**Background**

Dust and bird droppings cut the yield of large solar fields. Washing crews reach the panels slowly by tractor, and not at all on slopes. Farm contractors who already own battery packs and trailers want a drone that washes solar panels with high-pressure water.

**Goals**

- Carry 50 L of water; rated payload 65 kg.
- Wash with 16 L/min at 90 bar. Everything under pressure must hold 190 bar, the relief setting.
- Change the angle of the jets in flight by at least 35 degrees.
- Empty one full tank and fly for two more minutes on one battery pack.
- Weigh no more than 54.5 kg with the pack and an empty tank.

**Constraints**

- Pack in use: 18 cells, 67 V, 30 Ah, 360 A continuous, 750 A for 30 s, 122 x 282 x 306 mm, 13.5 kg. It must lift out without tools.
- Ready to fly, it must stand on a pad 3.5 m square.
- For the road it must fit a trailer bay 2.1 m long, 1.5 m wide and 0.95 m high. One person makes the change without tools, with no more than 60 N of hand force.
- It must refuse to start if anything moved for transport is not secured.
- Housings of the electronics: IP45.
- Volume: 300 a year. Works cost: at most 9,000 euros without the pack.
- The maker is a mid-sized builder of farm machinery with welding, sheet-metal, machining, tube and assembly shops. Outside suppliers cover castings, forgings, composites, extrusions, rubber, all common plastics processes, electronics and coatings.

The designer's answer:

**Lift inside a 3.5 m square**

Weight comes first. My piece-by-piece estimate is 62.6 kg with the pack, over the 54.5 kg asked, so I size for the heavier figure. With 65 kg of payload that is 127.6 kg, or 1,252 N.

Six rotors on a ring inside 3.5 m could be about 1.17 m across, 6.4 m² of disc in all. Four of 1,422 mm give the same 6.4 m² with two fewer arms, motors and controllers. I take four, but the craft won't stay up on three. A failed motor drops it, so the flight controller must keep it over ground closed to people, with a margin to be worked out before release.

I estimate 315 N and 19 N·m per rotor at 1,900 rpm, and 570 N and 35 N·m at 2,550 rpm. Four then hover the full load at about 1,900 rpm and reach 2,280 N, 1.8 times the weight. A direct-drive outrunner rated 24 N·m, 48 peak, covers both torques without gears. Full speed takes 9.3 of its 9.5 kW peak, too close for an estimate, so that needs measuring on a thrust stand. A 6302 bearing takes the lift; a 6002 above it slides under a wave spring.

Washing with 50 L draws about 280 A, pump included. The tank lasts 50/16 = 3.1 minutes, which takes 14.6 Ah; two more minutes take 9.3 Ah. The pack holds 30.

**Arms that fold past each other**

Arms folding downward would need hinges over 850 mm up, with the tank above them, so the 0.95 m bay rules them out. Mine fold sideways on upright pins: front arms rearward, rear arms forward. They would collide on a level frame. I stand the frame 11 degrees nose-up and lean the hinges 5 degrees forward, so the folded tubes pass one above the other with about 140 mm between them. The blades fold too.

Each folded tube snaps into a clip, but a jolt of 40 N at the motor would free it. For the road a 25 mm webbing strap with a cam buckle therefore goes round each tube and its clip's bracket, pulled snug by hand. The four straps, not yet in the model, come with the craft and stay in the trailer during flight. One left on keeps its arm folded and the lock open, so the craft won't start.

At full thrust an arm bends its hinge with 570 N x 0.75 m = 428 N·m. Across fork cheeks 69 mm apart that is about 6 kN each. The 8 mm pin is drilled for its end screw at one cheek, which leaves 36 mm²: 170 MPa in shear, against about 520 for 42CrMo4 at 900 MPa yield; bending, the lock's pull and fatigue have still to be added. The tube is 50 x 46 carbon fibre. Where it leaves the root it sees 570 x 615 mm over 3,480 mm³, 101 MPa. Its strength at the cross bolt's holes has yet to be worked out. Aluminium yields near 240 MPa and would carry the 101, but costs 0.26 kg more per arm, and I'm already over on mass.

A loose screw knob could hold the arm open, but nobody sees whether it's tight. I use an over-centre lever with a stud set to 2 kN. It acts 70 mm from the pin, so parting the faces takes 2,000 x 70/750 = 187 N sideways at the motor. The stud's threads have pitches of 0.7 and 0.5, so one turn adjusts 0.2 mm. A sprung catch holds the lever, and a Hall switch sees a magnet in it, so the craft knows the lock is shut and not merely that the arm is out.

The forks bolt through two channel rails into hollow cross members. Thrust acts 0.69 m outside the rail, so each member carries 394 N·m, at most about 40 MPa across its holes. Three times that at their edges is 120, half the yield of 6061-T6; fatigue there needs a sum.

**Water and the boom**

The tank sits between the rotors, with the pack ahead of it and the pump under its rear. A narrow sump hangs between the rails, and a gutter leads the low rear end of the sloping floor forward into it.

At 90 bar, 16 L/min is 2.4 kW of water, so I buy a 3 kW three-plunger pump and its motor. At 190 bar it slows to 7.5 L/min and needs about 22 N·m. The motor gives 20 continuously and 28 at peak, so that pressure is for short spells.

Fixed lances can't change their angle in flight, and a hand-set strut can't either. Two stainless lances therefore turn on a crossbar at the front legs, moved by a linear actuator. Their tips bend down 42 degrees, so the jets point 42 to 82 degrees below level. In plan the nozzles lie outside both front discs. The jets push back with 0.267 kg/s x 134 m/s = 36 N, or 15.5 N·m about the pivot. Fully down the actuator's lever is only 32 mm, so it needs 480 N before the boom's weight helps; it is rated 600. Its screw locks itself, and the 39 mm stroke takes 4 s. The lance is 12 x 1.5 tube, with 68 MPa at its bore under 190 bar.

**What 300 a year and 9,000 euros decide**

A moulded carbon body would be lighter, but the hand work is dear. Rails, members, forks and clamps start as sawn aluminium profiles; only the forks need much milling after that. The arm roots are milled from 7075. The skids are bent 25 mm tube, and the crossbars use the same outside diameter, so two kinds of saddle join them.

Blades are the largest cost decision: eight per craft, 2,400 a year. Laid-up carbon would be stiffer. I mould them in PPS-GF40 over a 7075 tang, because two moulds replace that labour. A blade of about 345 g with its centre 0.3 m out pulls 7.3 kN at full speed, so root and blade are solid and heavy. The tank is rotationally moulded HDPE with 3 mm walls; a blow mould wouldn't pay at 300. Covers are moulded ASA, brackets cut and bent sheet. Motors come as bare stators and magnet rings, which I mount in turned bases and bells.

**Leads, hoses and building order**

Leads of 50 mm² run in both rails from the battery socket to a power board in the tail box. Motor looms go through the cross members, hinges and tubes, with a loop in each member to pay out what folding takes. Suction hose has a 20 mm outside diameter; pressure hose is DN6 and feeds a manifold on the left skid.

Frame and open tail box come first, then skids, nose, pump unit and boom. The arms arrive with their motors, and their looms plug in before the tail box is shut. The tank drops in last and is screwed from below; the pack slides between two guides and is held by pull plungers.

**Against the brief**

- 50 L: met, about 55 L.
- 65 kg payload: met on thrust, at 1.8 times the weight. The blades need a spin test; I estimate flutter near 3,100 rpm against 2,550 at most, a thin margin, so the motor controllers must cap the speed at 2,550; their 160 A limit alone doesn't.
- 16 L/min at 90 bar: met at the pump by its rating, but not shown at the nozzles; the loss in hoses and fittings must be worked out. Holding 190 bar: to be tested on the whole circuit.
- Jet angle: met, 40 degrees.
- One tank and two minutes: met by calculation, 24 of 30 Ah.
- 54.5 kg: missed by about 8 kg. The pump and its motor alone weigh 6.5 kg. No cheap change saves 8 kg: will the buyer take 62.6 kg, for which the rotors are sized?
- Pack: met, at 280 A of 360 washing and 690 A of 750 at full thrust; it lifts out by hand after two plungers are pulled.
- Pad: met, about 2.90 x 3.16 m.
- Trailer bay: met, about 1.8 m long, 1.2 m wide and 0.83 m high.
- Hand force without tools: about 40 N at the lock and at a folded motor, to be tested with one person making the change.
- No start when unsecured: each arm lock has a switch, to be tested. For the blades it's missed: nothing senses a folded blade, so the pilot must look before starting. Each arm needs a sensor past which the motor first turns both blades slowly, and take-off must stay barred unless they are straight. Where it sits and what it measures have to be worked out, because two blades that trail alike still pass half a turn apart.
- IP45: tape, seal rings and grommets, to be tested.
- 9,000 euros: not costed; prices at 300 a year must be added up before release. Sawn profiles, moulded blades and the bought pump serve it.

There are two more weak spots, both open. A hard drop bends the plain tube skids, so the buyer must be asked what drop they should survive, and their wall sized for it. With the boom level the nozzles clear the ground by only about 30 mm, so the pilot must raise it before landing; stuck down, it touches first. That can tip the craft over, so the boom must give way when the ground pushes it, yet hold against the jets. Both push it the same way, so the force at which it yields has to be worked out. Neither this nor the blades' sensors are in the model below yet, and each holds up its release.

design.py (build123d, millimetres) builds the pieces and their assembly, and ends with product, the parts list, where each made piece names the folder of its shop programs. Its other words: bodies: what moves as one, the first standing still; joins: how the copies of a body hold; joints: a tree, each at 0 in the pose drawn; stops: copies that meet at the end of a range; loops: pins that close a linkage; springs: their two ends; cables: drawn only; order: each copy with the way it comes from, and how far; show: about six seconds of the product at work; yearly: how many are made in a year; spec: the ratings, loads, sizes and flows of such a product; drives: what moves each axis; tools: tool points with their payload; balances: it walks, flies, swims or balances; tolerances: datums, sizes and fits that matter, by piece. Part 1 of 5:

FILE: design.py
"""Solar panel washing quadcopter, 50 L. x runs from the nose to the tail; the left side is -y."""

import math
from contextlib import contextmanager
from functools import cache

from build123d import *


def sin(degrees):
    return math.sin(math.radians(degrees))


def cos(degrees):
    return math.cos(math.radians(degrees))


def tan(degrees):
    return math.tan(math.radians(degrees))


SIDES = (-1, 1)
X, Y, Z = Vector(1, 0, 0), Vector(0, 1, 0), Vector(0, 0, 1)
CLEAR = {3: 3.4, 4: 4.5, 5: 5.5, 6: 6.6, 8: 9}
TAP_DRILL = {3: 2.5, 4: 3.3, 5: 4.2, 6: 5, 8: 6.8, 12: 10.5, 13.157: 11.8}
PITCH = {3: 0.5, 4: 0.7, 5: 0.8, 6: 1, 8: 1.25, 12: 1.5, 13.157: 1.337}
G1_4, G1_2, G3_4 = 13.157, 20.955, 26.441  # pipe threads, ISO 228
PORT_STUD, PORT_THREAD, PORT_HOLE, PORT_SPOT = 12, 13, 18, (22, 0.5)  # G1/4 ports and stud ends, ISO 1179

# ---- Frame
FRAME_Z, FRAME_PITCH = 492, 11  # the rails' middle, and how far they stand nose-up
RAIL_L, RAIL_H, RAIL_W, RAIL_WEB, RAIL_FLANGE = 840, 84, 18, 2.2, 4.4  # section
RAIL_Y, FLANGE_HOLE_Y = 165, 155.5
EDGE_R, EDGE_BREAK = 0.5, 0.3  # on profiles and on sheets that are too long for the tumbler
MEMBER_X, MEMBER_W, MEMBER_H, MEMBER_WALL, MEMBER_FLOOR, PORT_R = 345, 100, 54, 2, 2.5, 6.5
MEMBER_Y = RAIL_Y - RAIL_WEB
LOOM_HOLE_D, LOOM_Y, LOOM_RISE = 20, 146, 3
GUIDE_X, GUIDE_W, GUIDE_Y, GUIDE_Z, GUIDE_BOSS_H, GUIDE_SCREW, GUIDE_LEAD_IN = -215, 50, 135, (484, 608), 18, 14, 3
LATCH_UP, LATCH_D, LATCH_THREAD, LATCH_PIN, LATCH_TRAVEL, LATCH_BOSS_D = 60, 12, 20, 6, 6, 20  # an index plunger M12 x 1.5 in each guide bolts the battery down
CLIP_X, CLIP_T, CLIP_WALL, CLIP_SHEET, CLIP_MOUTH = 112, 20, 4, 4, 38
SLEEVE_D, SEAL_W, SEAL_T, SEAL_GAP = 8, 3, 3, 2  # sleeves carry M5 screws through soft pieces; foam tape seals the covers
LEAD_CLIP_X = (-112, -170)  # for the battery's leads, in the rails
PLUG_AT, PLUG_D, PLUG_SHEET = (43, -82), 28, 2.5  # the payload's socket, from the guide's screws

# ---- Arm hinge; x along the arm from the pin, the arm folds toward +y
ARM_SWEEP, ARM_PITCH, ARM_FOLD = 58, 5, 110  # hinges lean forward, so that folded arms pass each other
ARM_L, TUBE_D, TUBE_WALL, TUBE_Y = 750, 50, 2, -28
FORK_PIN = (-14, 70)  # from the middle of the fork's screws, along and off the rail
FORK_SCREWS = [(a, z) for a in (-34, 34) for z in (-15, 15)]
FORK_BASE, FORK_H, FORK_WAY_D, FORK_SINK_D, FORK_HEAD_SINK = 11, 78, 30, 14, 4
FORK_CHANNEL, FORK_GAP, FORK_LAND_Y = 58.6, 60, 52  # between the cheeks, as extruded and as milled round the pin
FORK_DOWEL_X, DOWEL_D, DOWEL_SEAT = 24, 6, 5.98  # two dowels set each fork on its rail
BUTT_X, BUTT_Y = 14, (-60, -10)  # where root and fork meet
PIN_D, PIN_PLAY, PIN_HEAD, PIN_THREAD = 8, 0.05, (13, 3), (10.5, 8.5)
ANCHOR_D, ANCHOR_HEAD, ANCHOR_THREAD = 14, (18, 2), 11  # spans the fork under the lock's 3.4 kN at dead centre
KNUCKLE_R, KNUCKLE_H = 12, 57.8  # between two washers of 1
BLOCK_X, COLLAR_END, COLLAR_W, COLLAR_FLAT, SOCKET_X, CROSS_BOLT_X = (15, 44), 135, 58, -61, 50, 120
SOCKET_D, ROOT_HOLLOW_D, ROOT_FLOOR_X, ROOT_WAY_D = TUBE_D + 0.2, 46, 22, FORK_WAY_D
LOCK_FORK, LOCK_PIVOT, LOCK_STUD = (-8, -70), (26, -71.5), (90, -68.5)  # the pivot lies 2 past dead centre
LOCK_GIVE = 0.07  # degrees that the butting faces give while the lever passes dead centre
LEVER_T, LEVER_SLOT, LEVER_END, LEVER_GAP, EAR_H = 17, 6.4, 190, 20, 32  # the gap takes two fingers between tab and tube
STUD_D, STUD_HEX, STUD_OVER, STUD_THREAD, STUD_RUN_OUT = 4, 5, (2, 5), (15, 12), 2  # at the fork, at the lever
STUD_PITCHES = (0.7, 0.5)  # they differ, so that a turn of the stud sets the lock by 0.2
# The stud is set to 2 kN, at which the tab shuts with 40 N. A sprung catch in the lever then hooks under a lip of the collar
CATCH_PIVOT, CATCH_PIN_D, CATCH_T, CATCH_FLOOR = (132, -73), 4, 6, -66
CATCH_LIP, CATCH_PLAY, CATCH_BITE, CATCH_NOTCH_W = 3, 0.6, 3.5, 14
SPRING_X, SPRING_SEAT, SPRING_D, SPRING_WIRE, SPRING_FREE, SPRING_FITTED = 119, 1.5, 5, 0.5, 15, 11
SWITCH_X, SWITCH_D, SWITCH_WAY_D, MAGNET = 107, 8, 4, (6, 3)  # a Hall switch in the collar sees a magnet in the shut lever

# ---- Motor pod; x along the arm, z up the shaft, from the tube's axis
FRONT_MOTOR_ROLL, REAR_MOTOR_ROLL = 9.5, -1
TUBE_OVER, LEAD_HOLE_X, LEAD_HOLE_D = 46, -152, 20
MOUNT_L, MOUNT_TOP, MOUNT_W, MOUNT_FLANGE, MOUNT_RING_R, MOUNT_FOOT = 66, 34, 106, 4, 28, -37
CHAMBER_Y, CHAMBER_Z = (8, 28), 18  # in the profile, between ring, flange and lug
PINCH_Y, PINCH_Z, PINCH_X, SLIT_Z, SLIT_W = 34, 4, 14, 12, 2
LOCATOR_D, PILOT_D, PILOT_H, PILOT_RECESS, BORE_STOCK = 5.1, 50, 1.2, 1.5, 0.8  # a bolt through mount and tube sets each motor's roll
MOTOR_SCREWS = [(x, y) for x in (-28, 28) for y in (-46, 46)]
CLAMP_X, CLAMP_L, CLAMP_W, ESC_SCREWS = -118, 40, 80, [(7, -32), (7, 32)]
ESC_X, ESC_W, ESC_H = (-172, -82), 80, 27
GUARD_ROWS = [(-51, 82, -100, 26), (-40, 97, -156, 42), (-14, 102, -176, 50), (24, 106, -178, 54), (42, 86, -100, 62)]  # z, radius, inner end, its radius
GUARD_SPLIT, GUARD_SCREW_X, GUARD_SEAT = 24, 28, -45
GUARD_DUCT, GUARD_PLENUM = (30, (40, 66)), (150, MOUNT_FOOT)  # cooling air rises through two ducts into a bowl under the motor
STUB = [(2.75, GUARD_SEAT), (8, GUARD_SEAT), (8, -51), (19, -51), (14, -62), (14, -70), (20, -78), (20, -92), (13, -102), (5, -102), (5, -56), (2.75, -56)]

# ---- Motor, from the underside of its base; profiles are (radius, z)
STATOR_D, STATOR_Z, STATOR_SLOTS, MAGNETS, AIR_GAP = 138, (16, 44), 36, 42, 0.6
LOWER_BEARING_Z, UPPER_BEARING_Z, BASE_T, HUB_R = 9, 34, 7, 25  # sealed bearings: a 6302 that is fixed, a 6002 that slides under a wave spring
BASE_R, SPIDER_R, SPIDER_W, SPRING_ROOM, WAVE_H = 64, 30, 20, 2, 2.3
WAVE_R, WAVE_W, WAVE_T = 14.1, 3.4, 0.4  # the wave spring's strip
BASE_OUTSIDE = [(PILOT_D / 2 - 0.3, -PILOT_H), (PILOT_D / 2 - 0.025, 0.3 - PILOT_H), (PILOT_D / 2 - 0.025, 0), (BASE_R, 0), (BASE_R, BASE_T), (28, BASE_T), (28, 15), (HUB_R, 15),
                (HUB_R, 46.5), (HUB_R - 0.5, 47)]
BASE_INSIDE = [(21.5, -PILOT_H), (20.99, 0.5 - PILOT_H), (20.99, 22), (18, 22), (18, 31), (16.01, 33), (16.01, 43 + SPRING_ROOM), (13, 43 + SPRING_ROOM), (13, 47)]  # seats N7 and H7
CIRCLIP_T, CIRCLIP_GROOVE = 1.75, (22.25, 7.15, 9)
BELL_R, BELL_CROWN, BELL_TOP, YOKE_R = 77, 58, 68, 74.5
NAVE_R, NAVE_Z = 15, 49  # a nave under the bell's crown gives the shaft a long seat
BELL_OUTSIDE = [(BELL_R, 10), (BELL_R, BELL_CROWN + 2), (BELL_R - 1, BELL_CROWN + 3), (34, BELL_CROWN + 3), (32, BELL_CROWN + 5), (32, BELL_TOP)]
BELL_INSIDE = [(YOKE_R + 0.55, 10), (YOKE_R + 0.05, 10.5), (YOKE_R + 0.05, 45), (73, 45), (73, BELL_CROWN), (NAVE_R, BELL_CROWN), (NAVE_R, NAVE_Z), (10, NAVE_Z),
               (10, BELL_TOP - 0.5), (10.5, BELL_TOP)]
BELL_VENTS, BELL_VENT_Z, VENT_CUTTER_D, VENT_CUTTER_AT = 18, (48.5, 56.5), 25, 82  # 2350 mm2 of windows round the fan
VANES, VANE_R, VANE_H, FAN_R, FAN_T, FAN_BOLT_R = 17, (38, 71), 6, (20, 72.8), 1.5, 26
FAN_GATE_R = 71.8  # a flat on the rim keeps the gate's vestige off the bell
SHAFT = [(7, 9.3), (7.505, 9.8), (7.505, 43), (9.5, 43), (9.5, NAVE_Z - 1.5), (10.03, NAVE_Z), (10.03, BELL_TOP), (14, BELL_TOP), (14, BELL_TOP + 2.5), (13.5, BELL_TOP + 3)]  # seats k6
RELIEF_R, RELIEF_DEPTH, RELIEF_L, RELIEF_ANGLE = 0.6, 0.3, 2.5, 15  # DIN 509 E, at the upper bearing's shoulder
SHAFT_THREAD, SHAFT_HOLLOW, SLEEVE = (18, 14), (15, 21), (7.6, 9.5, 12)
HUB_SCREWS = [(x, y) for x in (-13, 13) for y in (-22, 22)]
HUB_PLATE, HUB_UNDERCUT, HUB_SEAT, HUB_ARM_W, TOWER = 73, 74, 85, 28, (21, 14)
WASHER_T, BRIDGE_T, BRIDGE_SCREW_X = 1, 5, 14

# ---- Blade; a row is (distance from its bolt, leading edge, chord, thickness, angle)
PROP_D, BLADE_BOLT_R, BLADE_FOLD = 1422, 42, (98.4, 101.5)
BLADE_L = PROP_D // 2 - BLADE_BOLT_R
BLADE_ROWS = [(9, 17, 34, 12.6, 0), (29, 20, 43, 11.2, 0), (49, 23, 56, 6.9, 1), (69, 25, 70, 6.5, 8), (89, 28, 84, 6.6, 15), (120, 32, 103, 6.7, 19), (165, 34, 110, 6.7, 19),
              (220, 33, 104, 6.7, 17), (300, 30, 92, 6.6, 14.5), (390, 26, 79, 6.5, 12), (480, 21, 66, 6.4, 10), (570, 16, 53, 5.6, 8.5),
              (635, 10, 41, 4.3, 7.5), (BLADE_L, 0, 22, 2.6, 7)]  # 22 inch pitch: 315 N and 19 N m at 1900 rpm, 570 N and 35 N m at 2550
BLADE_BALANCE = (100, 300)  # along here the section's mass moves toward its leading edge, which puts flutter at about 3100 rpm
BLADE_STATIONS = [*range(9, 129, 10), *range(129, BLADE_L + 1, 20)]
BLADE_EDGE, BLADE_DROOP = 0.8, 4
BLADE_ROOT_D, BLADE_ROOT_T, BUSH_D = 40, 13, 14
TANG_T, TANG_R, TANG_BORE, TANG_KEY_D, TANG_PIN_D, TANG_LOCATOR_D = 3, 16, BUSH_D + 0.3, 5, 4.5, 3.2  # moulded into root and neck, it takes half of the blade's 7 kN
TANG_TONGUE, TANG_KEYS = [(0, 13), (38, 16, 10), (51, 12, 4), (51, -5, 4), (40, -11, 10), (0, -10)], [(26, 8), (26, -4), (40, 3)]
TANG_PINS = [(12.5 * cos(a), 12.5 * sin(a)) for a in (0, 135, 225)]  # where the mould holds it, under the washers
BLADE_ROOT = [(BUSH_D / 2 + 0.15, -BLADE_ROOT_T / 2), (BLADE_ROOT_D / 2 - 0.1, -BLADE_ROOT_T / 2), (BLADE_ROOT_D / 2, 0),
              (BLADE_ROOT_D / 2 - 0.1, BLADE_ROOT_T / 2), (BUSH_D / 2 + 0.15, BLADE_ROOT_T / 2)]
BLADE_Z = HUB_SEAT + WASHER_T + BLADE_ROOT_T / 2
BRIDGE_Z = HUB_SEAT + 2 * WASHER_T + BLADE_ROOT_T
BUSH_ROOM = 0.1  # the bridge seats on the tower first, and the bolt then draws it down on the bush
BUSH = (4.1, BUSH_D / 2, BRIDGE_Z - HUB_SEAT - BUSH_ROOM)  # the washers, 1.1 when new, are drawn as squeezed
# name, end, side, heading of the blades, turning sense
CORNERS = [("front left", -1, -1, 147, "CW"), ("rear left", 1, -1, 10, "CCW"), ("front right", -1, 1, 12, "CCW"), ("rear right", 1, 1, 160, "CW")]

# ---- Tank; a facet is (a point on it, heading and rise of its normal), and is mirrored in y
TANK_WALL, TANK_R, TANK_BLEND, TANK_PAD, TANK_Y, SUMP_Y = 3, 18, 6, 3, 270, 130
TANK_FLOOR_Z = FRAME_Z + (RAIL_H / 2 + TANK_PAD) / cos(FRAME_PITCH)
TANK_FACETS = [((-137, 0, 600), 180, 0), ((-137, 0, 686), 180, 44), ((0, 0, 757), 0, 90), ((14, 0, 757), 0, 74),
               ((294, 0, 680), 0, 13), ((318, 0, 560), 0, 0), ((318, 0, 550), 0, -46), ((0, 0, TANK_FLOOR_Z), 180, FRAME_PITCH - 90),
               ((0, TANK_Y, 600), 90, 0), ((0, TANK_Y, 655), 90, 24), ((-137, 222, 600), 145, 0), ((200, TANK_Y, 600), 50, 0),
               ((175, 236, 712), 58, 40)]
OUTLET_AT, SUMP_SLOPE = (-70, 0, 282.4), 6
SUMP_FACETS = [((-129, 0, 400), 180, 0), ((-129, 0, 316), 180, -42), (OUTLET_AT, 0, SUMP_SLOPE - 90), ((57, 0, 400), 0, -2),
               ((0, SUMP_Y, 450), 90, 0), ((0, 0, 650), 0, 90)]
GUTTER_END, GUTTER_Y, GUTTER_FALL = (262, 0, 484), 40, 3  # drains the low end of the floor forward into the sump
GUTTER_FACETS = [(GUTTER_END, 0, GUTTER_FALL - 90), (GUTTER_END, 0, -40), ((0, GUTTER_Y, 480), 90, -5), ((0, 0, 600), 0, 90), ((0, 0, 500), 180, 0), ((285, 0, 500), 0, 0)]
TANK_NOTCH = (-44, 606)  # the step in the front shoulders, for the arm clips
TANK_DENTS = [([(-8, 636), (14, 566), (104, 552), (160, 590), (84, 630)], TANK_Y), ([(-84, 424), (-84, 336), (-38, 346), (-38, 420)], SUMP_Y),
              ([(-18, 414), (-18, 354), (22, 356), (22, 408)], SUMP_Y)]
DENT_DEPTH = 4
NECK_AT, NECK_LEAN, NECK_D, NECK_BORE, NECK_L = (136, 0, 800), 15, 160, 138, 28
NECK_PITCH, NECK_TURNS, RIDGE_START, RIDGE_Z, RIDGE = 8, 1.15, 30, -18, [(-1, -1.2), (0, -1.2), (2.4, -0.8), (2.4, 0.4), (0, 2.2), (-1, 2.2)]  # the thread
CAP_D, CAP_BORE, CAP_WALL, CAP_GRIPS, VENT_D = 178, 166, 3, 12, 12
GASKET_T, GASKET_GAP, GASKET_STRETCH, GASKET_D = 4, 3, 1.4, 147  # closed-cell EPDM, squeezed by a quarter and stretched over its spigot
LUG_ANGLES, LUG_ARC, LUG_R, LUG_T = range(75, 360, 90), 10, 80.6, 3
SHUT_OFF = 4  # degrees that the sides of the window over each lug lean
TANK_SCREW_X, TANK_STRIP_X, INSERT_D, OUTLET_D = (20, 190), (-65, 105), 14, 32  # the screws' blind bosses and the outlet are spin-welded in
OUTLET_FLANGE, OUTLET_L = (50, 3), 15

# ---- Nose
COVER_WALL, COVER_R, NOSE_SPLIT, NOSE_REAR, NOSE_DECK, BOSS_H = 2.2, 5, 622, -286, 668, 12
CORNER_R, ROOT_R = 1.2, 0.6  # inside corners between walls, and at bosses and screw seats
GATE_TAB = (3, 30)  # on the cover's rear rim, it keeps the gate's vestige off the seal
NOSE_PLAN = [((-600, 0), 180, 4), ((-600, 62), 140, 4), ((-548, 124), 113, 4), ((-400, 166), 90, 4), ((NOSE_REAR, 0), 0, 1.5)]  # point, heading, draft
NOSE_TOP_FACETS = [((-600, 0, 630), 180, 70), ((0, 0, NOSE_DECK), 0, 90), ((-400, 166, 638), 90, 38),
                   ((-548, 124, 630), 118, 48), ((NOSE_REAR, 0, 655), 0, 45)]
CHIN_Z, CHIN_REAR = 546, -424
CHIN_FACETS = [((0, 0, CHIN_Z), 0, -90), ((-596, 0, 570), 180, -52), ((-450, 158, 596), 97, -35)]
SCANNER_X, PLINTH_Z, SCANNER_D, SCANNER_H = -412, 696, 70, 76
PLINTH_FACETS = [((0, 0, PLINTH_Z), 0, 90), ((-474, 0, PLINTH_Z), 180, 35), ((-350, 0, PLINTH_Z), 0, 25), ((0, 50, PLINTH_Z), 90, 25),
                 ((-474, 25, PLINTH_Z), 135, 30), ((0, 0, 640), 0, -90)]
RTK_AT, RTK_D, RTK_H, RTK_SEAT = (-362, 132), 52, 34, 673
SENSOR_SCREW, SENSOR_WAY_D = 16, 10
SENSOR_RING, SENSOR_GROOVE, DRAIN_D, TUB_DRAIN = (42, 2), (20.8, 23.4, 1.5), 6, (-500, 0)  # an O-ring seals each sensor's foot
NOSE_SCREWS = [(x, side * y) for x, y in ((-310, 96), (-456, 112), (-570, 46)) for side in SIDES]
TUB_SCREW_X, TUB_WAY, TUB_WAY_D = (-388, -314), (-345, 60), 20
FRONT_BOARD_AT, FRONT_BOARD, FRONT_BOARD_HOLES = (-492, 0, 558), (100, 130, 1.6), (44, 59)
AUTOPILOT_AT, AUTOPILOT_HOLES = (-352, 0, 622), (38, 24)

# ---- Tail box, along the rails
TAIL_X, TAIL_L, TAIL_W, TAIL_H, TAIL_RIM, TAIL_SHEET = 190, 156, 224, 46, 10, 2
TAIL_EARS, TAIL_SCREWS = (-60, 60), [(x, y) for x in (-70, 70) for y in (-117, 117)]
TAIL_WAYS, TAIL_WAY_Z, GROMMET_D, TAIL_DRAIN = (-51, -17, 17, 51), 24, 20, (66, 40)
POWER_BOARD, POWER_BOARD_HOLES, STANDOFF_H = (136, 200, 3.4), [(x, y) for x in (-62, 62) for y in (-94, 0, 94)], 6
POWER_SOCKET_Y, CONTACT_AT, CONTACT_SLOT = 64, (6.5, 5), (3, 18)
SOCKET_WAYS, TERMINAL_WAYS, LINK_WAY = [(0, -1), (0, 1), (3, -1), (3, 1), (2, -1)], [(1, -1), (1, 1)], (2, 1)  # motors and pump; the battery's plus and minus; the link
TERMINAL_ROWS, HEAT_PAD_AT, HEAT_PAD = (CONTACT_AT[1], -23), (10, 0), (80, 50)
TAIL_PLUGS = {"link": (17, 72), "rear radar": (26, 46), "receiver": (9, 46)}
LINK_SOCKET = (12, 25, 23)
CORE_D, SIGNAL_D, PHASE_D, BATTERY_LEAD_D, LINK_D, HOSE_D, SUCTION_D = 7, 3, 6, 13, 8, 12, 20
CORE_RISE, SIGNAL_ASIDE, LINK_ASIDE = 4.2, 5.5, 7  # of the leads in a loom, from its middle

# ---- Battery, 18 cells, 30 Ah
BATTERY_L, BATTERY_W, BATTERY_Z, BATTERY_CAP_Z = 122, 282, (352, 658), 608
BATTERY_RAMP = (5, 20)  # leads the pack between its guides
SOCKET_W, SOCKET_H, SOCKET_REACH = 70, 36, 44

# ---- Landing gear; the corners of each skid's centre line
SKID_D, SKID_WALL, SKID_R, SKID_Y = 25, 1.5, 62, 240
FRONT_LEG_AT, REAR_LEG_AT = (-371, 112), (322, 112)
SKID_CORNERS = [(-495, 160), (-495, 12.5), (-285, 12.5), (-198, 102), (97, 102), (185, 12.5), (364, 12.5), (364, 150)]
LEG_MOUNT_L, LEG_GAP, LEG_SCREW = 52, 9, 20
SADDLE_L, SADDLE_W, SADDLE_T, SADDLE_H, BAR_WALL, BAR_OVER = 28, 24, 3, 9, 1.2, 24
# the straight of the skid that each bar crosses, how far along it, the way to the bar; the way and places of its own holes
BARS = {"Upper bar": (0, 0.6, X, Z, (-116, -84)), "Boom bar": (1, 0.3, -X, Z, ()), "Middle bar": (4, 0.16, Z, Z, (-30, 30)),
        "Pump bar": (5, 0.42, Z, Z, (-70, 70)), "Rear bar": (8, 0.16, X, X, (-70, 70))}
AERIAL_Y, AERIAL_DROP = 200, 8
CAMERA_X, CAMERA_Y, CAMERA_Z, CAMERA_SHEET = -520, -100, (208, 296), 2.5

# ---- Boom
LANCE_D, LANCE_WALL, LANCE_Y, LANCE_DROP, LANCE_R = 12, 1.5, 140, 24, 24  # seamless, good for 330 bar
LANCE_X, LANCE_TIP, LANCE_TIP_L = (-482, -1200), 42, 34  # its end and its bend; the tip's angle and length
RUNG_X, RUNG_WALL, TEE_W, TEE_L, TEE_STOP = (-650, -1119), 1, 20, 34, 6.3
STRUT_RUNG = (12, 306, 20)  # the inner rung takes the actuator's push and twist, so the lances pass through it
PIVOT_W, PIVOT_BORE, PIVOT_R = 24, 28, 18
NOZZLE_SOCKET_L = 34
NOZZLE_SOCKET = [(6.05, 0), (8.5, 0), (9, 0.5), (9, NOZZLE_SOCKET_L - 0.5), (8.5, NOZZLE_SOCKET_L), (G1_4 / 2, NOZZLE_SOCKET_L), (G1_4 / 2, NOZZLE_SOCKET_L - PORT_THREAD),
                 (5.9, NOZZLE_SOCKET_L - PORT_THREAD), (5.9, NOZZLE_SOCKET_L - PORT_HOLE), (4, NOZZLE_SOCKET_L - PORT_HOLE), (4, 10), (6.05, 10)]
CLEVIS_W, CLEVIS_WALL, CLEVIS_L, CLEVIS_PIN_Z = 30, 3, 24, 21
BOOM_DOWN, STRUT_RISE, STRUT_BODY_L = 40, 41, 168
MANIFOLD_X, MANIFOLD, MANIFOLD_FOOT_H, MANIFOLD_SCREW, GALLERY_Z = -30, (76, 30, 40), 20, 24, 22

# ---- Pump unit
PUMP_AT, PUMP_SCREW, PUMP_SHAFT_D = (228, 10, 276), 45, 19  # the shaft, at the motor's flange
TRAY_X, TRAY_Y, TRAY_BACK_Y, TRAY_SHEET, PLATE_SHEET, BUFFER_H = 122, 206, 90, 2.5, 4, 20
BUFFERS = [(x, y) for x in (178, 278) for y in (-96, -30)]
FAN_GUARD_D, FAN_GUARD_Y, FAN_GUARD_L, FAN_SLOTS, FAN_SCREW_R = 176, -152, 48, 24, 76
DRIVER_AT, DRIVER, DRIVER_FEET = (234, -178), (214, 52, 82), 24
STRAINER_DROP, VALVE_X, VALVE_SET = 32, 48, 49
STOW_BLADE, STOW_SPLAY = 84, 15  # folded blades, and how far they are turned outward of their arm


# ---------------------------------------------------------------- Features

LOW = (Align.CENTER, Align.CENTER, Align.MIN)
HIGH = (Align.CENTER, Align.CENTER, Align.MAX)
SIDE_VIEW = Plane((0, 0, 0), x_dir=(1, 0, 0), z_dir=(0, -1, 0))


def facing(at, way, x=None):
    """A place at a point, with its z along a direction."""
    return Plane(origin=at, x_dir=x, z_dir=way).location


def point(place, x=0, y=0, z=0):
    return (place * Pos(x, y, z)).position


def heading(place, way=Z):
    return point(place, *way) - place.position


def faceted(facets, radius, inset=0, mirrored=True):
    """A convex body bounded by facets, with rounded edges; inset gives the inside of its wall."""
    with BuildPart(mode=Mode.PRIVATE) as body:
        Box(3000, 3000, 3000)
        for (x, y, z), turn, rise in facets:
            for side in (1, -1) if y and mirrored else (1,):
                normal = Vector(cos(turn) * cos(rise), side * sin(turn) * cos(rise), sin(rise))
                split(bisect_by=Plane(Vector(x, side * y, z) - normal * radius, z_dir=normal), keep=Keep.BOTTOM)
        offset(amount=radius - inset, kind=Kind.ARC)
    return body.part


def outline(corners, at=Plane.XY):
    """A face through corners (x, y) or (x, y, radius)."""
    with BuildSketch(at, mode=Mode.PRIVATE) as face:
        Polygon(*[c[:2] for c in corners], align=None)
        for x, y, radius in [c for c in corners if len(c) > 2]:
            fillet(face.vertices().sort_by_distance((x, y, 0))[0], radius)
    return face.sketch


def both_sides(half):
    """Corners above the first axis, followed by their mirror images."""
    return half + [(c[0], -c[1], *c[2:]) for c in half[::-1] if c[1]]


def slab(corners, start, end, at=Plane.XY, mode=Mode.ADD):
    """Extrudes an outline from start to end along a plane's normal."""
    extrude(outline(corners, at.offset(start)), amount=end - start, dir=at.z_dir, mode=mode)


def block(x, y, z, radius=0, mode=Mode.ADD):
    """A block between limits, with rounded upright edges."""
    slab([(a, b, radius) if radius else (a, b) for a, b in ((x[0], y[0]), (x[1], y[0]), (x[1], y[1]), (x[0], y[1]))], *z, mode=mode)


def turned(profile, at=Plane.XZ, mode=Mode.ADD):
    """Revolves a profile of (radius, height) about the upright axis of a plane."""
    revolve(outline(profile, at), Axis(at.origin, at.y_dir), mode=mode)


def ring(inner, outer, high, low=0):
    return [(inner, low), (outer, low), (outer, high), (inner, high)]


def rod(at, way, d, length, mode=Mode.ADD):
    with Locations(facing(at, way)):
        Cylinder(d / 2, length, align=LOW, mode=mode)


def hexagon(at, way, flats, length, mode=Mode.ADD):
    with BuildSketch(Plane(at, z_dir=way), mode=Mode.PRIVATE) as face:
        RegularPolygon(flats / 2, 6, major_radius=False)
    extrude(face.sketch, amount=length, mode=mode)


def peg(at, d, low, high, draft=1, mode=Mode.ADD):
    """A moulded boss or cored hole, d across at low and narrowing toward high."""
    with Locations(facing((*at, low), (0, 0, high - low))):
        Cone(d / 2, d / 2 - abs(high - low) * tan(draft), abs(high - low), align=LOW, mode=mode)


def level_edges(body, z):
    """The edges that lie flat at a height."""
    return body.edges().filter_by(lambda edge: all(abs((edge @ t).Z - z) < 0.01 for t in (0, 0.4, 1)))


def drill(holes):
    """Holes (mouth, direction, diameter, depth); a tapped one ends with the length of its thread."""
    for at, way, d, depth, *thread in holes:
        rod(at, way, TAP_DRILL[d] if thread else d, depth, Mode.SUBTRACT)
        if thread:
            rod(at, way, d, thread[0], Mode.SUBTRACT)


def lead_in(at, way, d, size=0.5):
    with Locations(facing(at, way)):
        Cone(d / 2 + size, d / 2, size, align=LOW, mode=Mode.SUBTRACT)


def bent_tube(path, radius, d, wall):
    with BuildLine(mode=Mode.PRIVATE) as line:
        FilletPolyline(*path, radius=radius)
    with BuildSketch(Plane(path[0], z_dir=path[1] - path[0]), mode=Mode.PRIVATE) as section:
        Circle(d / 2)
        Circle(d / 2 - wall, mode=Mode.SUBTRACT)
    sweep(section.sketch, line.wire())


def angle_section(first, second, thick):
    """A sheet bent square at the origin, inside radius one thickness; its outer faces run along +x and +y."""
    return [(0, 0, 2 * thick), (first, 0), (first, thick), (thick, thick, thick), (thick, second), (0, second)]


# ---------------------------------------------------------------- Places

FRAME = Pos(0, 0, FRAME_Z) * Rot(0, FRAME_PITCH, 0)
NECK = Pos(NECK_AT) * Rot(0, NECK_LEAN, 0)
OUTLET = Pos(OUTLET_AT) * Rot(0, -SUMP_SLOPE, 0)
TAIL = FRAME * Pos(TAIL_X, 0, -RAIL_H / 2)
ARM_IN_FORK = Pos(FORK_PIN) * Rot(0, 0, ARM_SWEEP)


def rail_z(x):
    return FRAME_Z - x * tan(FRAME_PITCH)


def rail_place(side):
    return FRAME * Pos(0, side * RAIL_Y, 0)


def member_place(end):
    return Pos(end * MEMBER_X, 0, rail_z(end * MEMBER_X))


def fork_place(end, side):
    along = Vector(cos(ARM_PITCH), 0, sin(ARM_PITCH)) * end
    return facing(point(member_place(end), 0, side * RAIL_Y), along.cross(Y * side), along)


def clip_place(end, side):
    """The axis of the folded arm at its clip: x outward, y up for a front arm and down for a rear one."""
    folded = fork_place(end, side) * ARM_IN_FORK * Rot(0, 0, ARM_FOLD)
    start, way = point(folded, 0, TUBE_Y), heading(folded, X)
    return facing(start + way * ((end * CLIP_X - start.X) / way.X), X * (-end * side), Y * side)


def leg_top(end, side):
    x, y = FRONT_LEG_AT if end < 0 else REAR_LEG_AT
    return Vector(x, side * y, rail_z(end * MEMBER_X) - MEMBER_H / 2)


def skid_path(side):
    corners = [Vector(x, side * SKID_Y, z) for x, z in SKID_CORNERS]
    tops = [leg_top(end, side) + (knee - leg_top(end, side)).normalized() * LEG_GAP for end, knee in ((-1, corners[0]), (1, corners[-1]))]
    return [tops[0], *corners, tops[1]]


def leg_place(end, side):
    """The leg's mount: z down the leg, x level, through its two screws."""
    down = (skid_path(side)[1 if end < 0 else -2] - leg_top(end, side)).normalized()
    return facing(leg_top(end, side), down, down.cross(Z))


def crossing(bar, side):
    """Where a bar crosses a skid: at the skid's axis, z toward the bar, x along the skid."""
    straight, share, toward = BARS[bar][:3]
    a, b = skid_path(side)[straight:straight + 2]
    normal = (b - a).cross(Y).normalized()
    return facing(a + (b - a) * share, normal * math.copysign(1, normal.dot(toward)), b - a)


def bar_centre(bar):
    at = point(crossing(bar, 1), 0, 0, SKID_D + 2 * SADDLE_T)
    return Vector(at.X, 0, at.Z)


SADDLE_BACK = SKID_D / 2 + SADDLE_T
BOOM_PIVOT = bar_centre("Boom bar")
LANCE_Z = BOOM_PIVOT.Z - LANCE_DROP
STRUT_WAY = Vector(cos(STRUT_RISE), 0, sin(STRUT_RISE))
STRUT_TOP = bar_centre("Upper bar") - STRUT_WAY * (SADDLE_BACK + CLEVIS_PIN_Z)
STRUT_FOOT = Vector(RUNG_X[0], 0, LANCE_Z + STRUT_RUNG[2] / 2 + CLEVIS_PIN_Z)
TRAY_Z = bar_centre("Pump bar").Z + SADDLE_BACK
TRAY_REAR = bar_centre("Rear bar").X - SADDLE_BACK
PLATE_Z = TRAY_Z + TRAY_SHEET + BUFFER_H
CLIP_REACH = abs(clip_place(-1, 1).position.Y) - RAIL_Y
CLIP_RISE = clip_place(-1, 1).position.Z - rail_z(-CLIP_X)
CLIP_FOOT_HOLES, CLIP_JAW_HOLES = [(22, -11), (22, 11)], [(-42, -12), (-42, 12)]
AERIAL_WAY = Vector(cos(AERIAL_DROP), 0, -sin(AERIAL_DROP))


def bracket_place(end, side):
    """A clip bracket's corner on the rail: x along the rail, y outward, z toward the folded arm."""
    return facing((end * CLIP_X, side * RAIL_Y, rail_z(end * CLIP_X)), Z * -end, X * (-end * side)) * Pos(CLIP_T / 2, 0, 0)


# ---------------------------------------------------------------- Frame


def rail_section(side):
    half = [(0, RAIL_H / 2, 1), (-side * RAIL_W, RAIL_H / 2, EDGE_R), (-side * RAIL_W, RAIL_H / 2 - RAIL_FLANGE, EDGE_R), (-side * RAIL_WEB, RAIL_H / 2 - RAIL_FLANGE, 1)]
    return outline(both_sides(half), Plane.YZ)


def rail_holes(side):
    into, y = rail_place(side).inverse(), side * (FLANGE_HOLE_Y - RAIL_Y)
    web = [(point(fork_place(end, side), a, 0, z), CLEAR[8]) for end in SIDES for a, z in FORK_SCREWS]
    web += [(point(fork_place(end, side), k * FORK_DOWEL_X), DOWEL_D + 0.1 if k else FORK_WAY_D) for end in SIDES for k in (-1, 0, 1)]
    web += [((GUIDE_X + k * GUIDE_SCREW, side * RAIL_Y, rail_z(GUIDE_X)), CLEAR[5]) for k in SIDES]
    web += [(point(bracket_place(end, side), x, 0, z), CLEAR[5]) for end in SIDES for x, z in CLIP_FOOT_HOLES]
    holes = [(point(into, *at), Y * -side, d, RAIL_WEB + 0.6 * d) for at, d in web]
    holes += [((x, y, RAIL_H / 2), -Z, 4, 11, 7) for x in TUB_SCREW_X] + [((TAIL_X + x, y, -RAIL_H / 2), Z, 4, 11, 7) for x in TAIL_EARS]
    holes += [((x, y, RAIL_H / 2), -Z, CLEAR[5], 8) for x in TANK_SCREW_X]
    return holes + [((x, y, -RAIL_H / 2), Z, 9.5, 9) for x in TANK_SCREW_X]  # the tank's screws go in through these


def side_rail(side):
    with BuildPart() as rail:
        extrude(rail_section(side), amount=RAIL_L / 2, both=True)
        drill(rail_holes(side))
    return rail.part


@cache
def make_left_rail():
    return side_rail(-1)


@cache
def make_right_rail():
    return side_rail(1)


PORTS = [(a * cos(ARM_PITCH) - z * sin(ARM_PITCH), a * sin(ARM_PITCH) + z * cos(ARM_PITCH)) for a, z in FORK_SCREWS]
RADAR_SCREW_Y, SOCKET_SCREW_Y, MEMBER_RIB, LEG_ACCESS_D = 48, 43, 5, 10


def member_section():
    with BuildSketch(SIDE_VIEW, mode=Mode.PRIVATE) as section:
        RectangleRounded(MEMBER_W, MEMBER_H, 5)
        with Locations((0, (MEMBER_FLOOR - MEMBER_WALL) / 2)):
            RectangleRounded(MEMBER_W - 2 * MEMBER_WALL, MEMBER_H - MEMBER_FLOOR - MEMBER_WALL, 3, mode=Mode.SUBTRACT)
        with Locations((MEMBER_W / 2 - MEMBER_RIB / 2, 0)):  # a rib for small screws
            Rectangle(MEMBER_RIB, 10)
        for x, z in PORTS:
            with Locations((x, z)):
                Circle(PORT_R)
                Rectangle(3, MEMBER_H / 2 - 1 - abs(z), align=(Align.CENTER, Align.MIN if z > 0 else Align.MAX))
                Circle(TAP_DRILL[8] / 2, mode=Mode.SUBTRACT)
    return section.sketch


def leg_screws(end, side):
    return [point(leg_place(end, side), k * LEG_SCREW) for k in SIDES]


def leg_seats(end):
    return [point(member_place(end).inverse(), *at) for side in SIDES for at in leg_screws(end, side)]


def loom_ways(end):
    return [facing((-end * MEMBER_W / 2, side * LOOM_Y, -end * LOOM_RISE), X * -end) for side in SIDES]


def nose_ways(face):
    return [facing((TUB_WAY[0] + MEMBER_X, side * TUB_WAY[1], face * MEMBER_H / 2), Z * face) for side in SIDES]


def member_holes(end):
    holes = [((x, side * MEMBER_Y, z), Y * -side, 8, 24, 18) for x, z in PORTS for side in SIDES]
    holes += [(at.position, heading(at, -Z), LOOM_HOLE_D, MEMBER_RIB + 0.5) for at in loom_ways(end)]
    holes += [(at, Z, CLEAR[5], 6) for at in leg_seats(end)]
    span = SOCKET_SCREW_Y if end < 0 else RADAR_SCREW_Y
    holes += [((MEMBER_W / 2, side * span, 0), -X, 4, 9, 7) for side in SIDES] + [((k * MEMBER_W / 2, 0, 0), X * -k, 7, 6) for k in SIDES if end > 0]
    return holes + [(at.position, heading(at, -Z), TUB_WAY_D, 10) for face in SIDES for at in nose_ways(face) if end < 0]


def cross_member(end):
    with BuildPart() as member:
        extrude(member_section(), amount=MEMBER_Y, both=True)
        drill(member_holes(end))
        drill([(at + Z * MEMBER_H, -Z, LEG_ACCESS_D, MEMBER_H - MEMBER_FLOOR) for at in leg_seats(end)])  # the legs' screws bear on the floor
    return member.part


@cache
def make_front_member():
    return cross_member(-1)


@cache
def make_rear_member():
    return cross_member(1)


GUIDE_T, GUIDE_DEEP = RAIL_Y - RAIL_W - 0.5 - GUIDE_Y, MEMBER_Y - GUIDE_Y
GUIDE_SPAN = [z - rail_z(GUIDE_X) for z in GUIDE_Z]
GUIDE_HALF = [(GUIDE_W / 2, GUIDE_SPAN[0], 4), (GUIDE_W / 2, GUIDE_SPAN[1] - 16, 10), (GUIDE_W / 2 - 5, GUIDE_SPAN[1], 3)]
GUIDE_OUTLINE = GUIDE_HALF + [(-x, y, r) for x, y, r in GUIDE_HALF[::-1]]
GUIDE_BOSS = both_sides([(k * (GUIDE_W / 2 - 2), GUIDE_BOSS_H / 2, 5) for k in SIDES])
GUIDE_POCKET, GUIDE_POCKET_Y, GUIDE_FLOOR = (40, 28), (-28, 28), 3.5  # behind the rail
GUIDE_HOLES = [((k * GUIDE_SCREW, 0, GUIDE_DEEP), -Z, 5, 20, 16) for k in SIDES]


def guide_pocket(y):
    return Pos(0, y) * RectangleRounded(*GUIDE_POCKET, 6, mode=Mode.PRIVATE)


@cache
def make_battery_guide():
    """y is up, z points from the battery to the rail."""
    with BuildPart() as guide:
        slab(GUIDE_OUTLINE, 0, GUIDE_T)
        slab(GUIDE_BOSS, GUIDE_T, GUIDE_DEEP)
        with BuildSketch(Plane.XY.offset(GUIDE_FLOOR)):
            add([guide_pocket(y) for y in GUIDE_POCKET_Y])
        extrude(amount=GUIDE_T, mode=Mode.SUBTRACT)
        rod((0, LATCH_UP, 0), Z, LATCH_BOSS_D, LATCH_THREAD)
        top = GUIDE_SPAN[1]
        slab([(top - GUIDE_LEAD_IN, 0), (top, 0), (top, GUIDE_LEAD_IN)], -GUIDE_W, GUIDE_W, Plane.YZ, Mode.SUBTRACT)
        drill(GUIDE_HOLES + [((0, LATCH_UP, 0), Z, LATCH_D, LATCH_THREAD)])
    return guide.part


CLIP_FOOT_L, CLIP_FOOT_H, CLIP_BEND = 34, 24, 10
CLIP_WEB = [(0, -CLIP_FOOT_H), (16, -CLIP_FOOT_H, 8), (CLIP_REACH - 31, CLIP_RISE - 24, 8), (CLIP_REACH - 31, CLIP_RISE + 22, 4), (CLIP_REACH - 54, CLIP_RISE + 22, 8),
            (16, CLIP_FOOT_H, 8), (0, CLIP_FOOT_H)]


@cache
def make_clip_bracket():
    with BuildPart() as bracket:
        slab(angle_section(CLIP_FOOT_L, CLIP_BEND, CLIP_SHEET), -CLIP_FOOT_H, CLIP_FOOT_H)
        slab([(max(c[0], CLIP_BEND), *c[1:]) for c in CLIP_WEB], 0, CLIP_SHEET, Plane.YZ)
        drill([((x, 0, z), Y, CLEAR[5], CLIP_SHEET) for x, z in CLIP_FOOT_HOLES])
        drill([((0, CLIP_REACH + y, CLIP_RISE + z), X, CLEAR[5], CLIP_SHEET) for y, z in CLIP_JAW_HOLES])
    return bracket.part


@cache
def make_arm_clip():
    """Polyurethane of 95 Shore A; it lets go of a folded arm at about 130 N, or 40 N at the motor."""
    with BuildPart() as clip:
        with BuildSketch() as jaws:
            add(outline(both_sides([(-52, 24, 8), (-20, 51, 30), (29, 39, 6), (29, 27)])))
            Circle(TUBE_D / 2 + 0.5, mode=Mode.SUBTRACT)
            Polygon(*both_sides([(0, CLIP_MOUTH / 2), (18, CLIP_MOUTH / 2), (30, CLIP_MOUTH / 2 + 7)]), align=None, mode=Mode.SUBTRACT)
            with Locations(*CLIP_JAW_HOLES):
                Circle(SLEEVE_D / 2 + 0.1, mode=Mode.SUBTRACT)
        extrude(amount=CLIP_T)
        with BuildSketch(Plane.XY, Plane.XY.offset((CLIP_T + CLIP_WALL) / 2)):
            add(jaws.sketch_local)
            offset(amount=-CLIP_WALL)
        extrude(amount=(CLIP_T - CLIP_WALL) / 2, mode=Mode.SUBTRACT)
    return clip.part


@cache
def make_plug_plate():
    with BuildPart() as plate:
        x, z = PLUG_AT
        slab([(-52, 14, 6), (24, 14, 6), (x + 23, z + 14, 14), (x + 23, z - 23, 18), (x - 12, z - 23, 14), (-52, -36, 10)], 0, PLUG_SHEET)
        drill([((k * GUIDE_SCREW, 0, 0), Z, CLEAR[5], PLUG_SHEET) for k in SIDES] + [((x, z, 0), Z, PLUG_D, PLUG_SHEET)])
    return plate.part


# ---------------------------------------------------------------- Arm hinge and lock


def in_fork(x, y):
    return tuple(point(ARM_IN_FORK, x, y))[:2]


FORK_FLANK = 104  # the cheek's edge on the folding side, from the butting face
FORK_NOSE = BUTT_X * tan(FORK_FLANK / 2)
FORK_OUTLINE = [(-44, 0), (53, 0), (53, 34, 10), (*in_fork(BUTT_X, BUTT_Y[0] - 2), 2), (*in_fork(BUTT_X, FORK_NOSE), BUTT_X - 0.01),
                (*in_fork(BUTT_X - 66 * sin(FORK_FLANK), FORK_NOSE + 66 * cos(FORK_FLANK)), 10)]
FORK_WINDOW = [(-29, 18, 6.5), (26, 18, 6.5), (30, 42, 6.5), (-15, 55, 6.5)]
FORK_SINK, FORK_REACH, FORK_BORES = 6, 85, {PIN_D: FORK_PIN, ANCHOR_D: in_fork(*LOCK_FORK)}
FORK_SECTION = both_sides([(0, FORK_H / 2), (FORK_REACH, FORK_H / 2), (FORK_REACH, FORK_CHANNEL / 2), (FORK_BASE, FORK_CHANNEL / 2, 2)])
FORK_DOWELS = [((k * FORK_DOWEL_X, 0, 0), Y, DOWEL_SEAT, FORK_BASE) for k in SIDES]


@cache
def make_hinge_fork():
    """x runs along the rail, y off it, z along the pin."""
    with BuildPart() as fork:
        extrude(outline(FORK_SECTION, Plane.YZ), amount=FORK_REACH, both=True)
        slab(FORK_OUTLINE, -FORK_H / 2, FORK_H / 2, mode=Mode.INTERSECT)
        block((-FORK_REACH, FORK_REACH), (FORK_LAND_Y, FORK_REACH), (-FORK_GAP / 2, FORK_GAP / 2), mode=Mode.SUBTRACT)
        for k in SIDES:
            slab(FORK_WINDOW, *sorted((k * FORK_H / 2, k * (FORK_H / 2 - FORK_SINK))), mode=Mode.SUBTRACT)
        for d, at in FORK_BORES.items():
            rod((*at, -FORK_H / 2), Z, d, FORK_H, Mode.SUBTRACT)
            for k in SIDES:
                lead_in((*at, k * FORK_H / 2), Z * -k, d)
        drill([((a, 0, z), Y, CLEAR[8], FORK_BASE) for a, z in FORK_SCREWS] + [((0, 0, 0), Y, FORK_WAY_D, FORK_BASE), *FORK_DOWELS])
        drill([((a, FORK_BASE, z), -Y, FORK_SINK_D, FORK_HEAD_SINK) for a, z in FORK_SCREWS])
    return fork.part


KNUCKLE_SECTION = both_sides([(KNUCKLE_R, KNUCKLE_H / 2), (-KNUCKLE_R, KNUCKLE_H / 2)])
ROOT_SIDE = TUBE_Y - COLLAR_W / 2 - 3
ROOT_SECTION = both_sides([(KNUCKLE_R, KNUCKLE_H / 2), (2, KNUCKLE_H / 2, 8.5), (-10, FORK_H / 2, 4), (-45, FORK_H / 2, 6), (ROOT_SIDE, 25.5, 4),
                           (ROOT_SIDE - 0.5, EAR_H / 2, 8.2), (LOCK_PIVOT[1] - 9, EAR_H / 2)])
ROOT_PLAN = [(-KNUCKLE_R, -KNUCKLE_R, KNUCKLE_R - 0.01), (BLOCK_X[0], -KNUCKLE_R), (BLOCK_X[0], ROOT_SIDE), (LOCK_PIVOT[0] - 9, ROOT_SIDE - 4, 11),
             (LOCK_PIVOT[0] - 9, LOCK_PIVOT[1] - 9, 8.9), (LOCK_PIVOT[0] + 9, LOCK_PIVOT[1] - 9, 8.9), (BLOCK_X[1], ROOT_SIDE - 7), (BLOCK_X[1], 3), (14, KNUCKLE_R, 20),
             (-KNUCKLE_R, KNUCKLE_R, KNUCKLE_R - 0.01)]
COLLAR_R, SLOT_FLOOR = 24, -53.5
COLLAR_SECTION = both_sides([(TUBE_Y + COLLAR_W / 2, COLLAR_W / 2, COLLAR_R), (-41, COLLAR_W / 2, 18), (COLLAR_FLAT, 9, 2)])
CATCH_NOTCH, NOTCH_FLOOR = both_sides([(COLLAR_FLAT + CATCH_LIP, CATCH_NOTCH_W / 2, 3.1), (-48, CATCH_NOTCH_W / 2)]), COLLAR_END - CATCH_BITE - 0.5
SWITCH_SEAT = ((SWITCH_X, COLLAR_FLAT, 0), Y, SWITCH_D, 12)
LEVER_WAY = both_sides([(SLOT_FLOOR, LEVER_T / 2 + 0.3, 8.5), (-95, LEVER_T / 2 + 0.3)])


def butt_pad(side):
    return [(y, side * z, 2) for y, z in ((-45, 31), (-30, 31), (-30, 38), (-45, 38))]

@cache
def make_arm_root():
    with BuildPart() as root:
        slab(ROOT_SECTION, BLOCK_X[0], BLOCK_X[1], Plane.YZ)
        slab(KNUCKLE_SECTION, -KNUCKLE_R, BLOCK_X[0], Plane.YZ)
        slab(ROOT_PLAN, -FORK_H, FORK_H, mode=Mode.INTERSECT)
        for k in SIDES:  # pads that butt on the cheeks
            slab(butt_pad(k), BUTT_X, BLOCK_X[0], Plane.YZ)
        slab(COLLAR_SECTION, BLOCK_X[1], COLLAR_END, Plane.YZ)
        slab(CATCH_NOTCH, NOTCH_FLOOR, COLLAR_END, Plane.YZ, Mode.SUBTRACT)
        slab(LEVER_WAY, 0, BLOCK_X[1], Plane.YZ, Mode.SUBTRACT)
        drill([((COLLAR_END, TUBE_Y, 0), -X, SOCKET_D, COLLAR_END - SOCKET_X), ((COLLAR_END, TUBE_Y, 0), -X, ROOT_HOLLOW_D, COLLAR_END - ROOT_FLOOR_X),
               ((COLLAR_END, TUBE_Y, 0), -X, ROOT_WAY_D, COLLAR_END - BLOCK_X[0]), ((0, 0, FORK_H), -Z, PIN_D, 2 * FORK_H),
               ((*LOCK_PIVOT, FORK_H), -Z, DOWEL_SEAT, 2 * FORK_H), ((CROSS_BOLT_X, TUBE_Y, FORK_H), -Z, CLEAR[5], 2 * FORK_H), SWITCH_SEAT])
        lead_in((COLLAR_END, TUBE_Y, 0), -X, SOCKET_D, 0.8)
    return root.part


def headed(d, head, high):
    r = (d - PIN_PLAY) / 2
    return [(d / 2 - 0.6, -FORK_H - 0.1), (r, 0.5 - FORK_H), (r, 0), (head / 2, 0), (head / 2, high - 0.5), (head / 2 - 0.5, high)]


HINGE_PIN, ANCHOR_PIN = headed(PIN_D, *PIN_HEAD), headed(ANCHOR_D, *ANCHOR_HEAD)
ANCHOR_HOLES = [((ANCHOR_D / 2, 0, -FORK_H / 2), -X, STUD_D, ANCHOR_D + 2, ANCHOR_THREAD)]
STUD_PIN = [(PIN_D / 2 - 0.5, -LEVER_T / 2), (PIN_D / 2 - PIN_PLAY / 2, 0.5 - LEVER_T / 2), (PIN_D / 2 - PIN_PLAY / 2, LEVER_T / 2 - 0.5), (PIN_D / 2 - 0.5, LEVER_T / 2)]
STUD_L = math.dist(LOCK_FORK, LOCK_STUD)
STUD_ENDS = (-STUD_OVER[0], STUD_L + STUD_OVER[1])
STUD_THREADS = [(STUD_ENDS[0], STUD_ENDS[0] + STUD_THREAD[0]), (STUD_ENDS[1] - STUD_THREAD[1], STUD_ENDS[1])]


def solid(profile):
    return [(0, profile[0][1]), *profile, (0, profile[-1][1])]


@cache
def make_hinge_pin():
    with BuildPart() as pin:
        turned(solid(HINGE_PIN))
        drill([((0, 0, HINGE_PIN[0][1]), Z, 5, *PIN_THREAD)])
    return pin.part


@cache
def make_anchor_pin():
    with BuildPart() as pin:
        turned(solid(ANCHOR_PIN))
        drill(ANCHOR_HOLES)
    return pin.part


@cache
def make_stud_pin():
    with BuildPart() as pin:
        turned(solid(STUD_PIN))
        drill([((-PIN_D / 2, 0, 0), X, STUD_D, PIN_D, PIN_D)])
    return pin.part


@cache
def make_lock_stud():
    with BuildPart() as stud:
        r, (start, end) = STUD_D / 2, STUD_ENDS
        turned(solid([(r - 0.5, start), (r, start + 0.5), (r, end - 0.5), (r - 0.5, end)]))
        hexagon((0, 0, STUD_THREADS[0][1] + STUD_RUN_OUT), Z, STUD_HEX, STUD_THREADS[1][0] - STUD_THREADS[0][1] - 2 * STUD_RUN_OUT)
    return stud.part


LEVER_BACK, LEVER_INSIDE, TAB_Y = LOCK_PIVOT[1] - 7, COLLAR_FLAT - 1, TUBE_Y - TUBE_D / 2 - LEVER_GAP
LEVER_OUTLINE = [(LOCK_PIVOT[0] - 7, LEVER_BACK, 6.9), (LEVER_END, LEVER_BACK, 2.5), (LEVER_END, TAB_Y, 2.5), (166, TAB_Y, 8), (156, LEVER_INSIDE, 5), (118, LEVER_INSIDE, 5.2),
                 (114, COLLAR_FLAT), (100, COLLAR_FLAT), (96, LEVER_INSIDE, 5.2), (LOCK_PIVOT[0] - 7, LOCK_PIVOT[1] + 7, 6.9)]
STUD_WAY = both_sides([(LOCK_STUD[0] + 11, LEVER_SLOT / 2, 3.1), (10, LEVER_SLOT / 2)])
CATCH_POCKET, CATCH_WINDOW = (109.5, 154.5), (COLLAR_END - 6.5, 146.5)
LEVER_BORES = {LOCK_PIVOT: DOWEL_D + 0.1, LOCK_STUD: PIN_D, CATCH_PIVOT: CATCH_PIN_D - 0.02}


@cache
def make_lock_lever():
    with BuildPart() as lever:
        slab(LEVER_OUTLINE, -LEVER_T / 2, LEVER_T / 2)
        slab(STUD_WAY, 40, 90, SIDE_VIEW, Mode.SUBTRACT)
        for ends, floor in ((CATCH_POCKET, CATCH_FLOOR), (CATCH_WINDOW, COLLAR_FLAT)):
            slab(both_sides([(x, LEVER_SLOT / 2, 3.1) for x in ends]), -floor, 90, SIDE_VIEW, Mode.SUBTRACT)
        drill([((*at, -LEVER_T), Z, d, 2 * LEVER_T) for at, d in LEVER_BORES.items()])
        drill([((SPRING_X, CATCH_FLOOR, 0), Y, SPRING_D + 0.4, SPRING_SEAT), ((SWITCH_X, COLLAR_FLAT, 0), -Y, MAGNET[0] + 0.1, MAGNET[1])])
    return lever.part


HOOK_Y, HOOK_X, NOSE_Y = COLLAR_FLAT + CATCH_LIP + CATCH_PLAY, (COLLAR_END + 0.3, COLLAR_END + 5), TUBE_Y - TUBE_D / 2 - 0.6
SPRING_Y, CATCH_TOE = (CATCH_FLOOR + SPRING_SEAT, CATCH_FLOOR + SPRING_SEAT - SPRING_FITTED), (113, -71)
CATCH_OUTLINE = [CATCH_TOE, (CATCH_TOE[0], -84, 2), (125, -84, 3), (131, LEVER_BACK, 4), (140, LEVER_BACK + 2, 10), (151, -71, 2),  # the thumb's button and the back
                 (151, CATCH_FLOOR), (147.5, CATCH_FLOOR), (146.5, -68, 1), (HOOK_X[1], -68, 1),  # the heel
                 (HOOK_X[1], NOSE_Y, 2), (COLLAR_END - 0.2, NOSE_Y), (COLLAR_END - CATCH_BITE, HOOK_Y + 0.5), (COLLAR_END - CATCH_BITE, HOOK_Y), (HOOK_X[0], HOOK_Y),  # the hook, with its lead-in
                 (HOOK_X[0], -68, 1), (128, -68, 3), (SPRING_X + 3, CATCH_TOE[1]),
                 (SPRING_X + 2.7, SPRING_Y[1]), (SPRING_X - 2.7, SPRING_Y[1]), (SPRING_X - 3, CATCH_TOE[1])]  # the spring's seat
TOE = Vector(CATCH_TOE) - Vector(CATCH_PIVOT)
CATCH_SWING = round(math.degrees(math.asin((CATCH_FLOOR - CATCH_PIVOT[1]) / TOE.length) - math.asin(TOE.Y / TOE.length)), 1)
CATCH_HOLES = [((*CATCH_PIVOT, CATCH_T / 2), -Z, CATCH_PIN_D + 0.1, CATCH_T + 2)]


@cache
def make_lock_catch():
    """Its heel rests on the floor of the lever's pocket; pressed, its toe does."""
    with BuildPart() as catch:
        slab(CATCH_OUTLINE, -CATCH_T / 2, CATCH_T / 2)
        drill(CATCH_HOLES)
    return catch.part


@cache
def make_catch_spring():
    with BuildPart() as spring:
        turned(ring(SPRING_D / 2 - SPRING_WIRE, SPRING_D / 2, SPRING_FITTED))
    return spring.part


def motor_roll(end, side):
    return side * (FRONT_MOTOR_ROLL if end < 0 else REAR_MOTOR_ROLL)
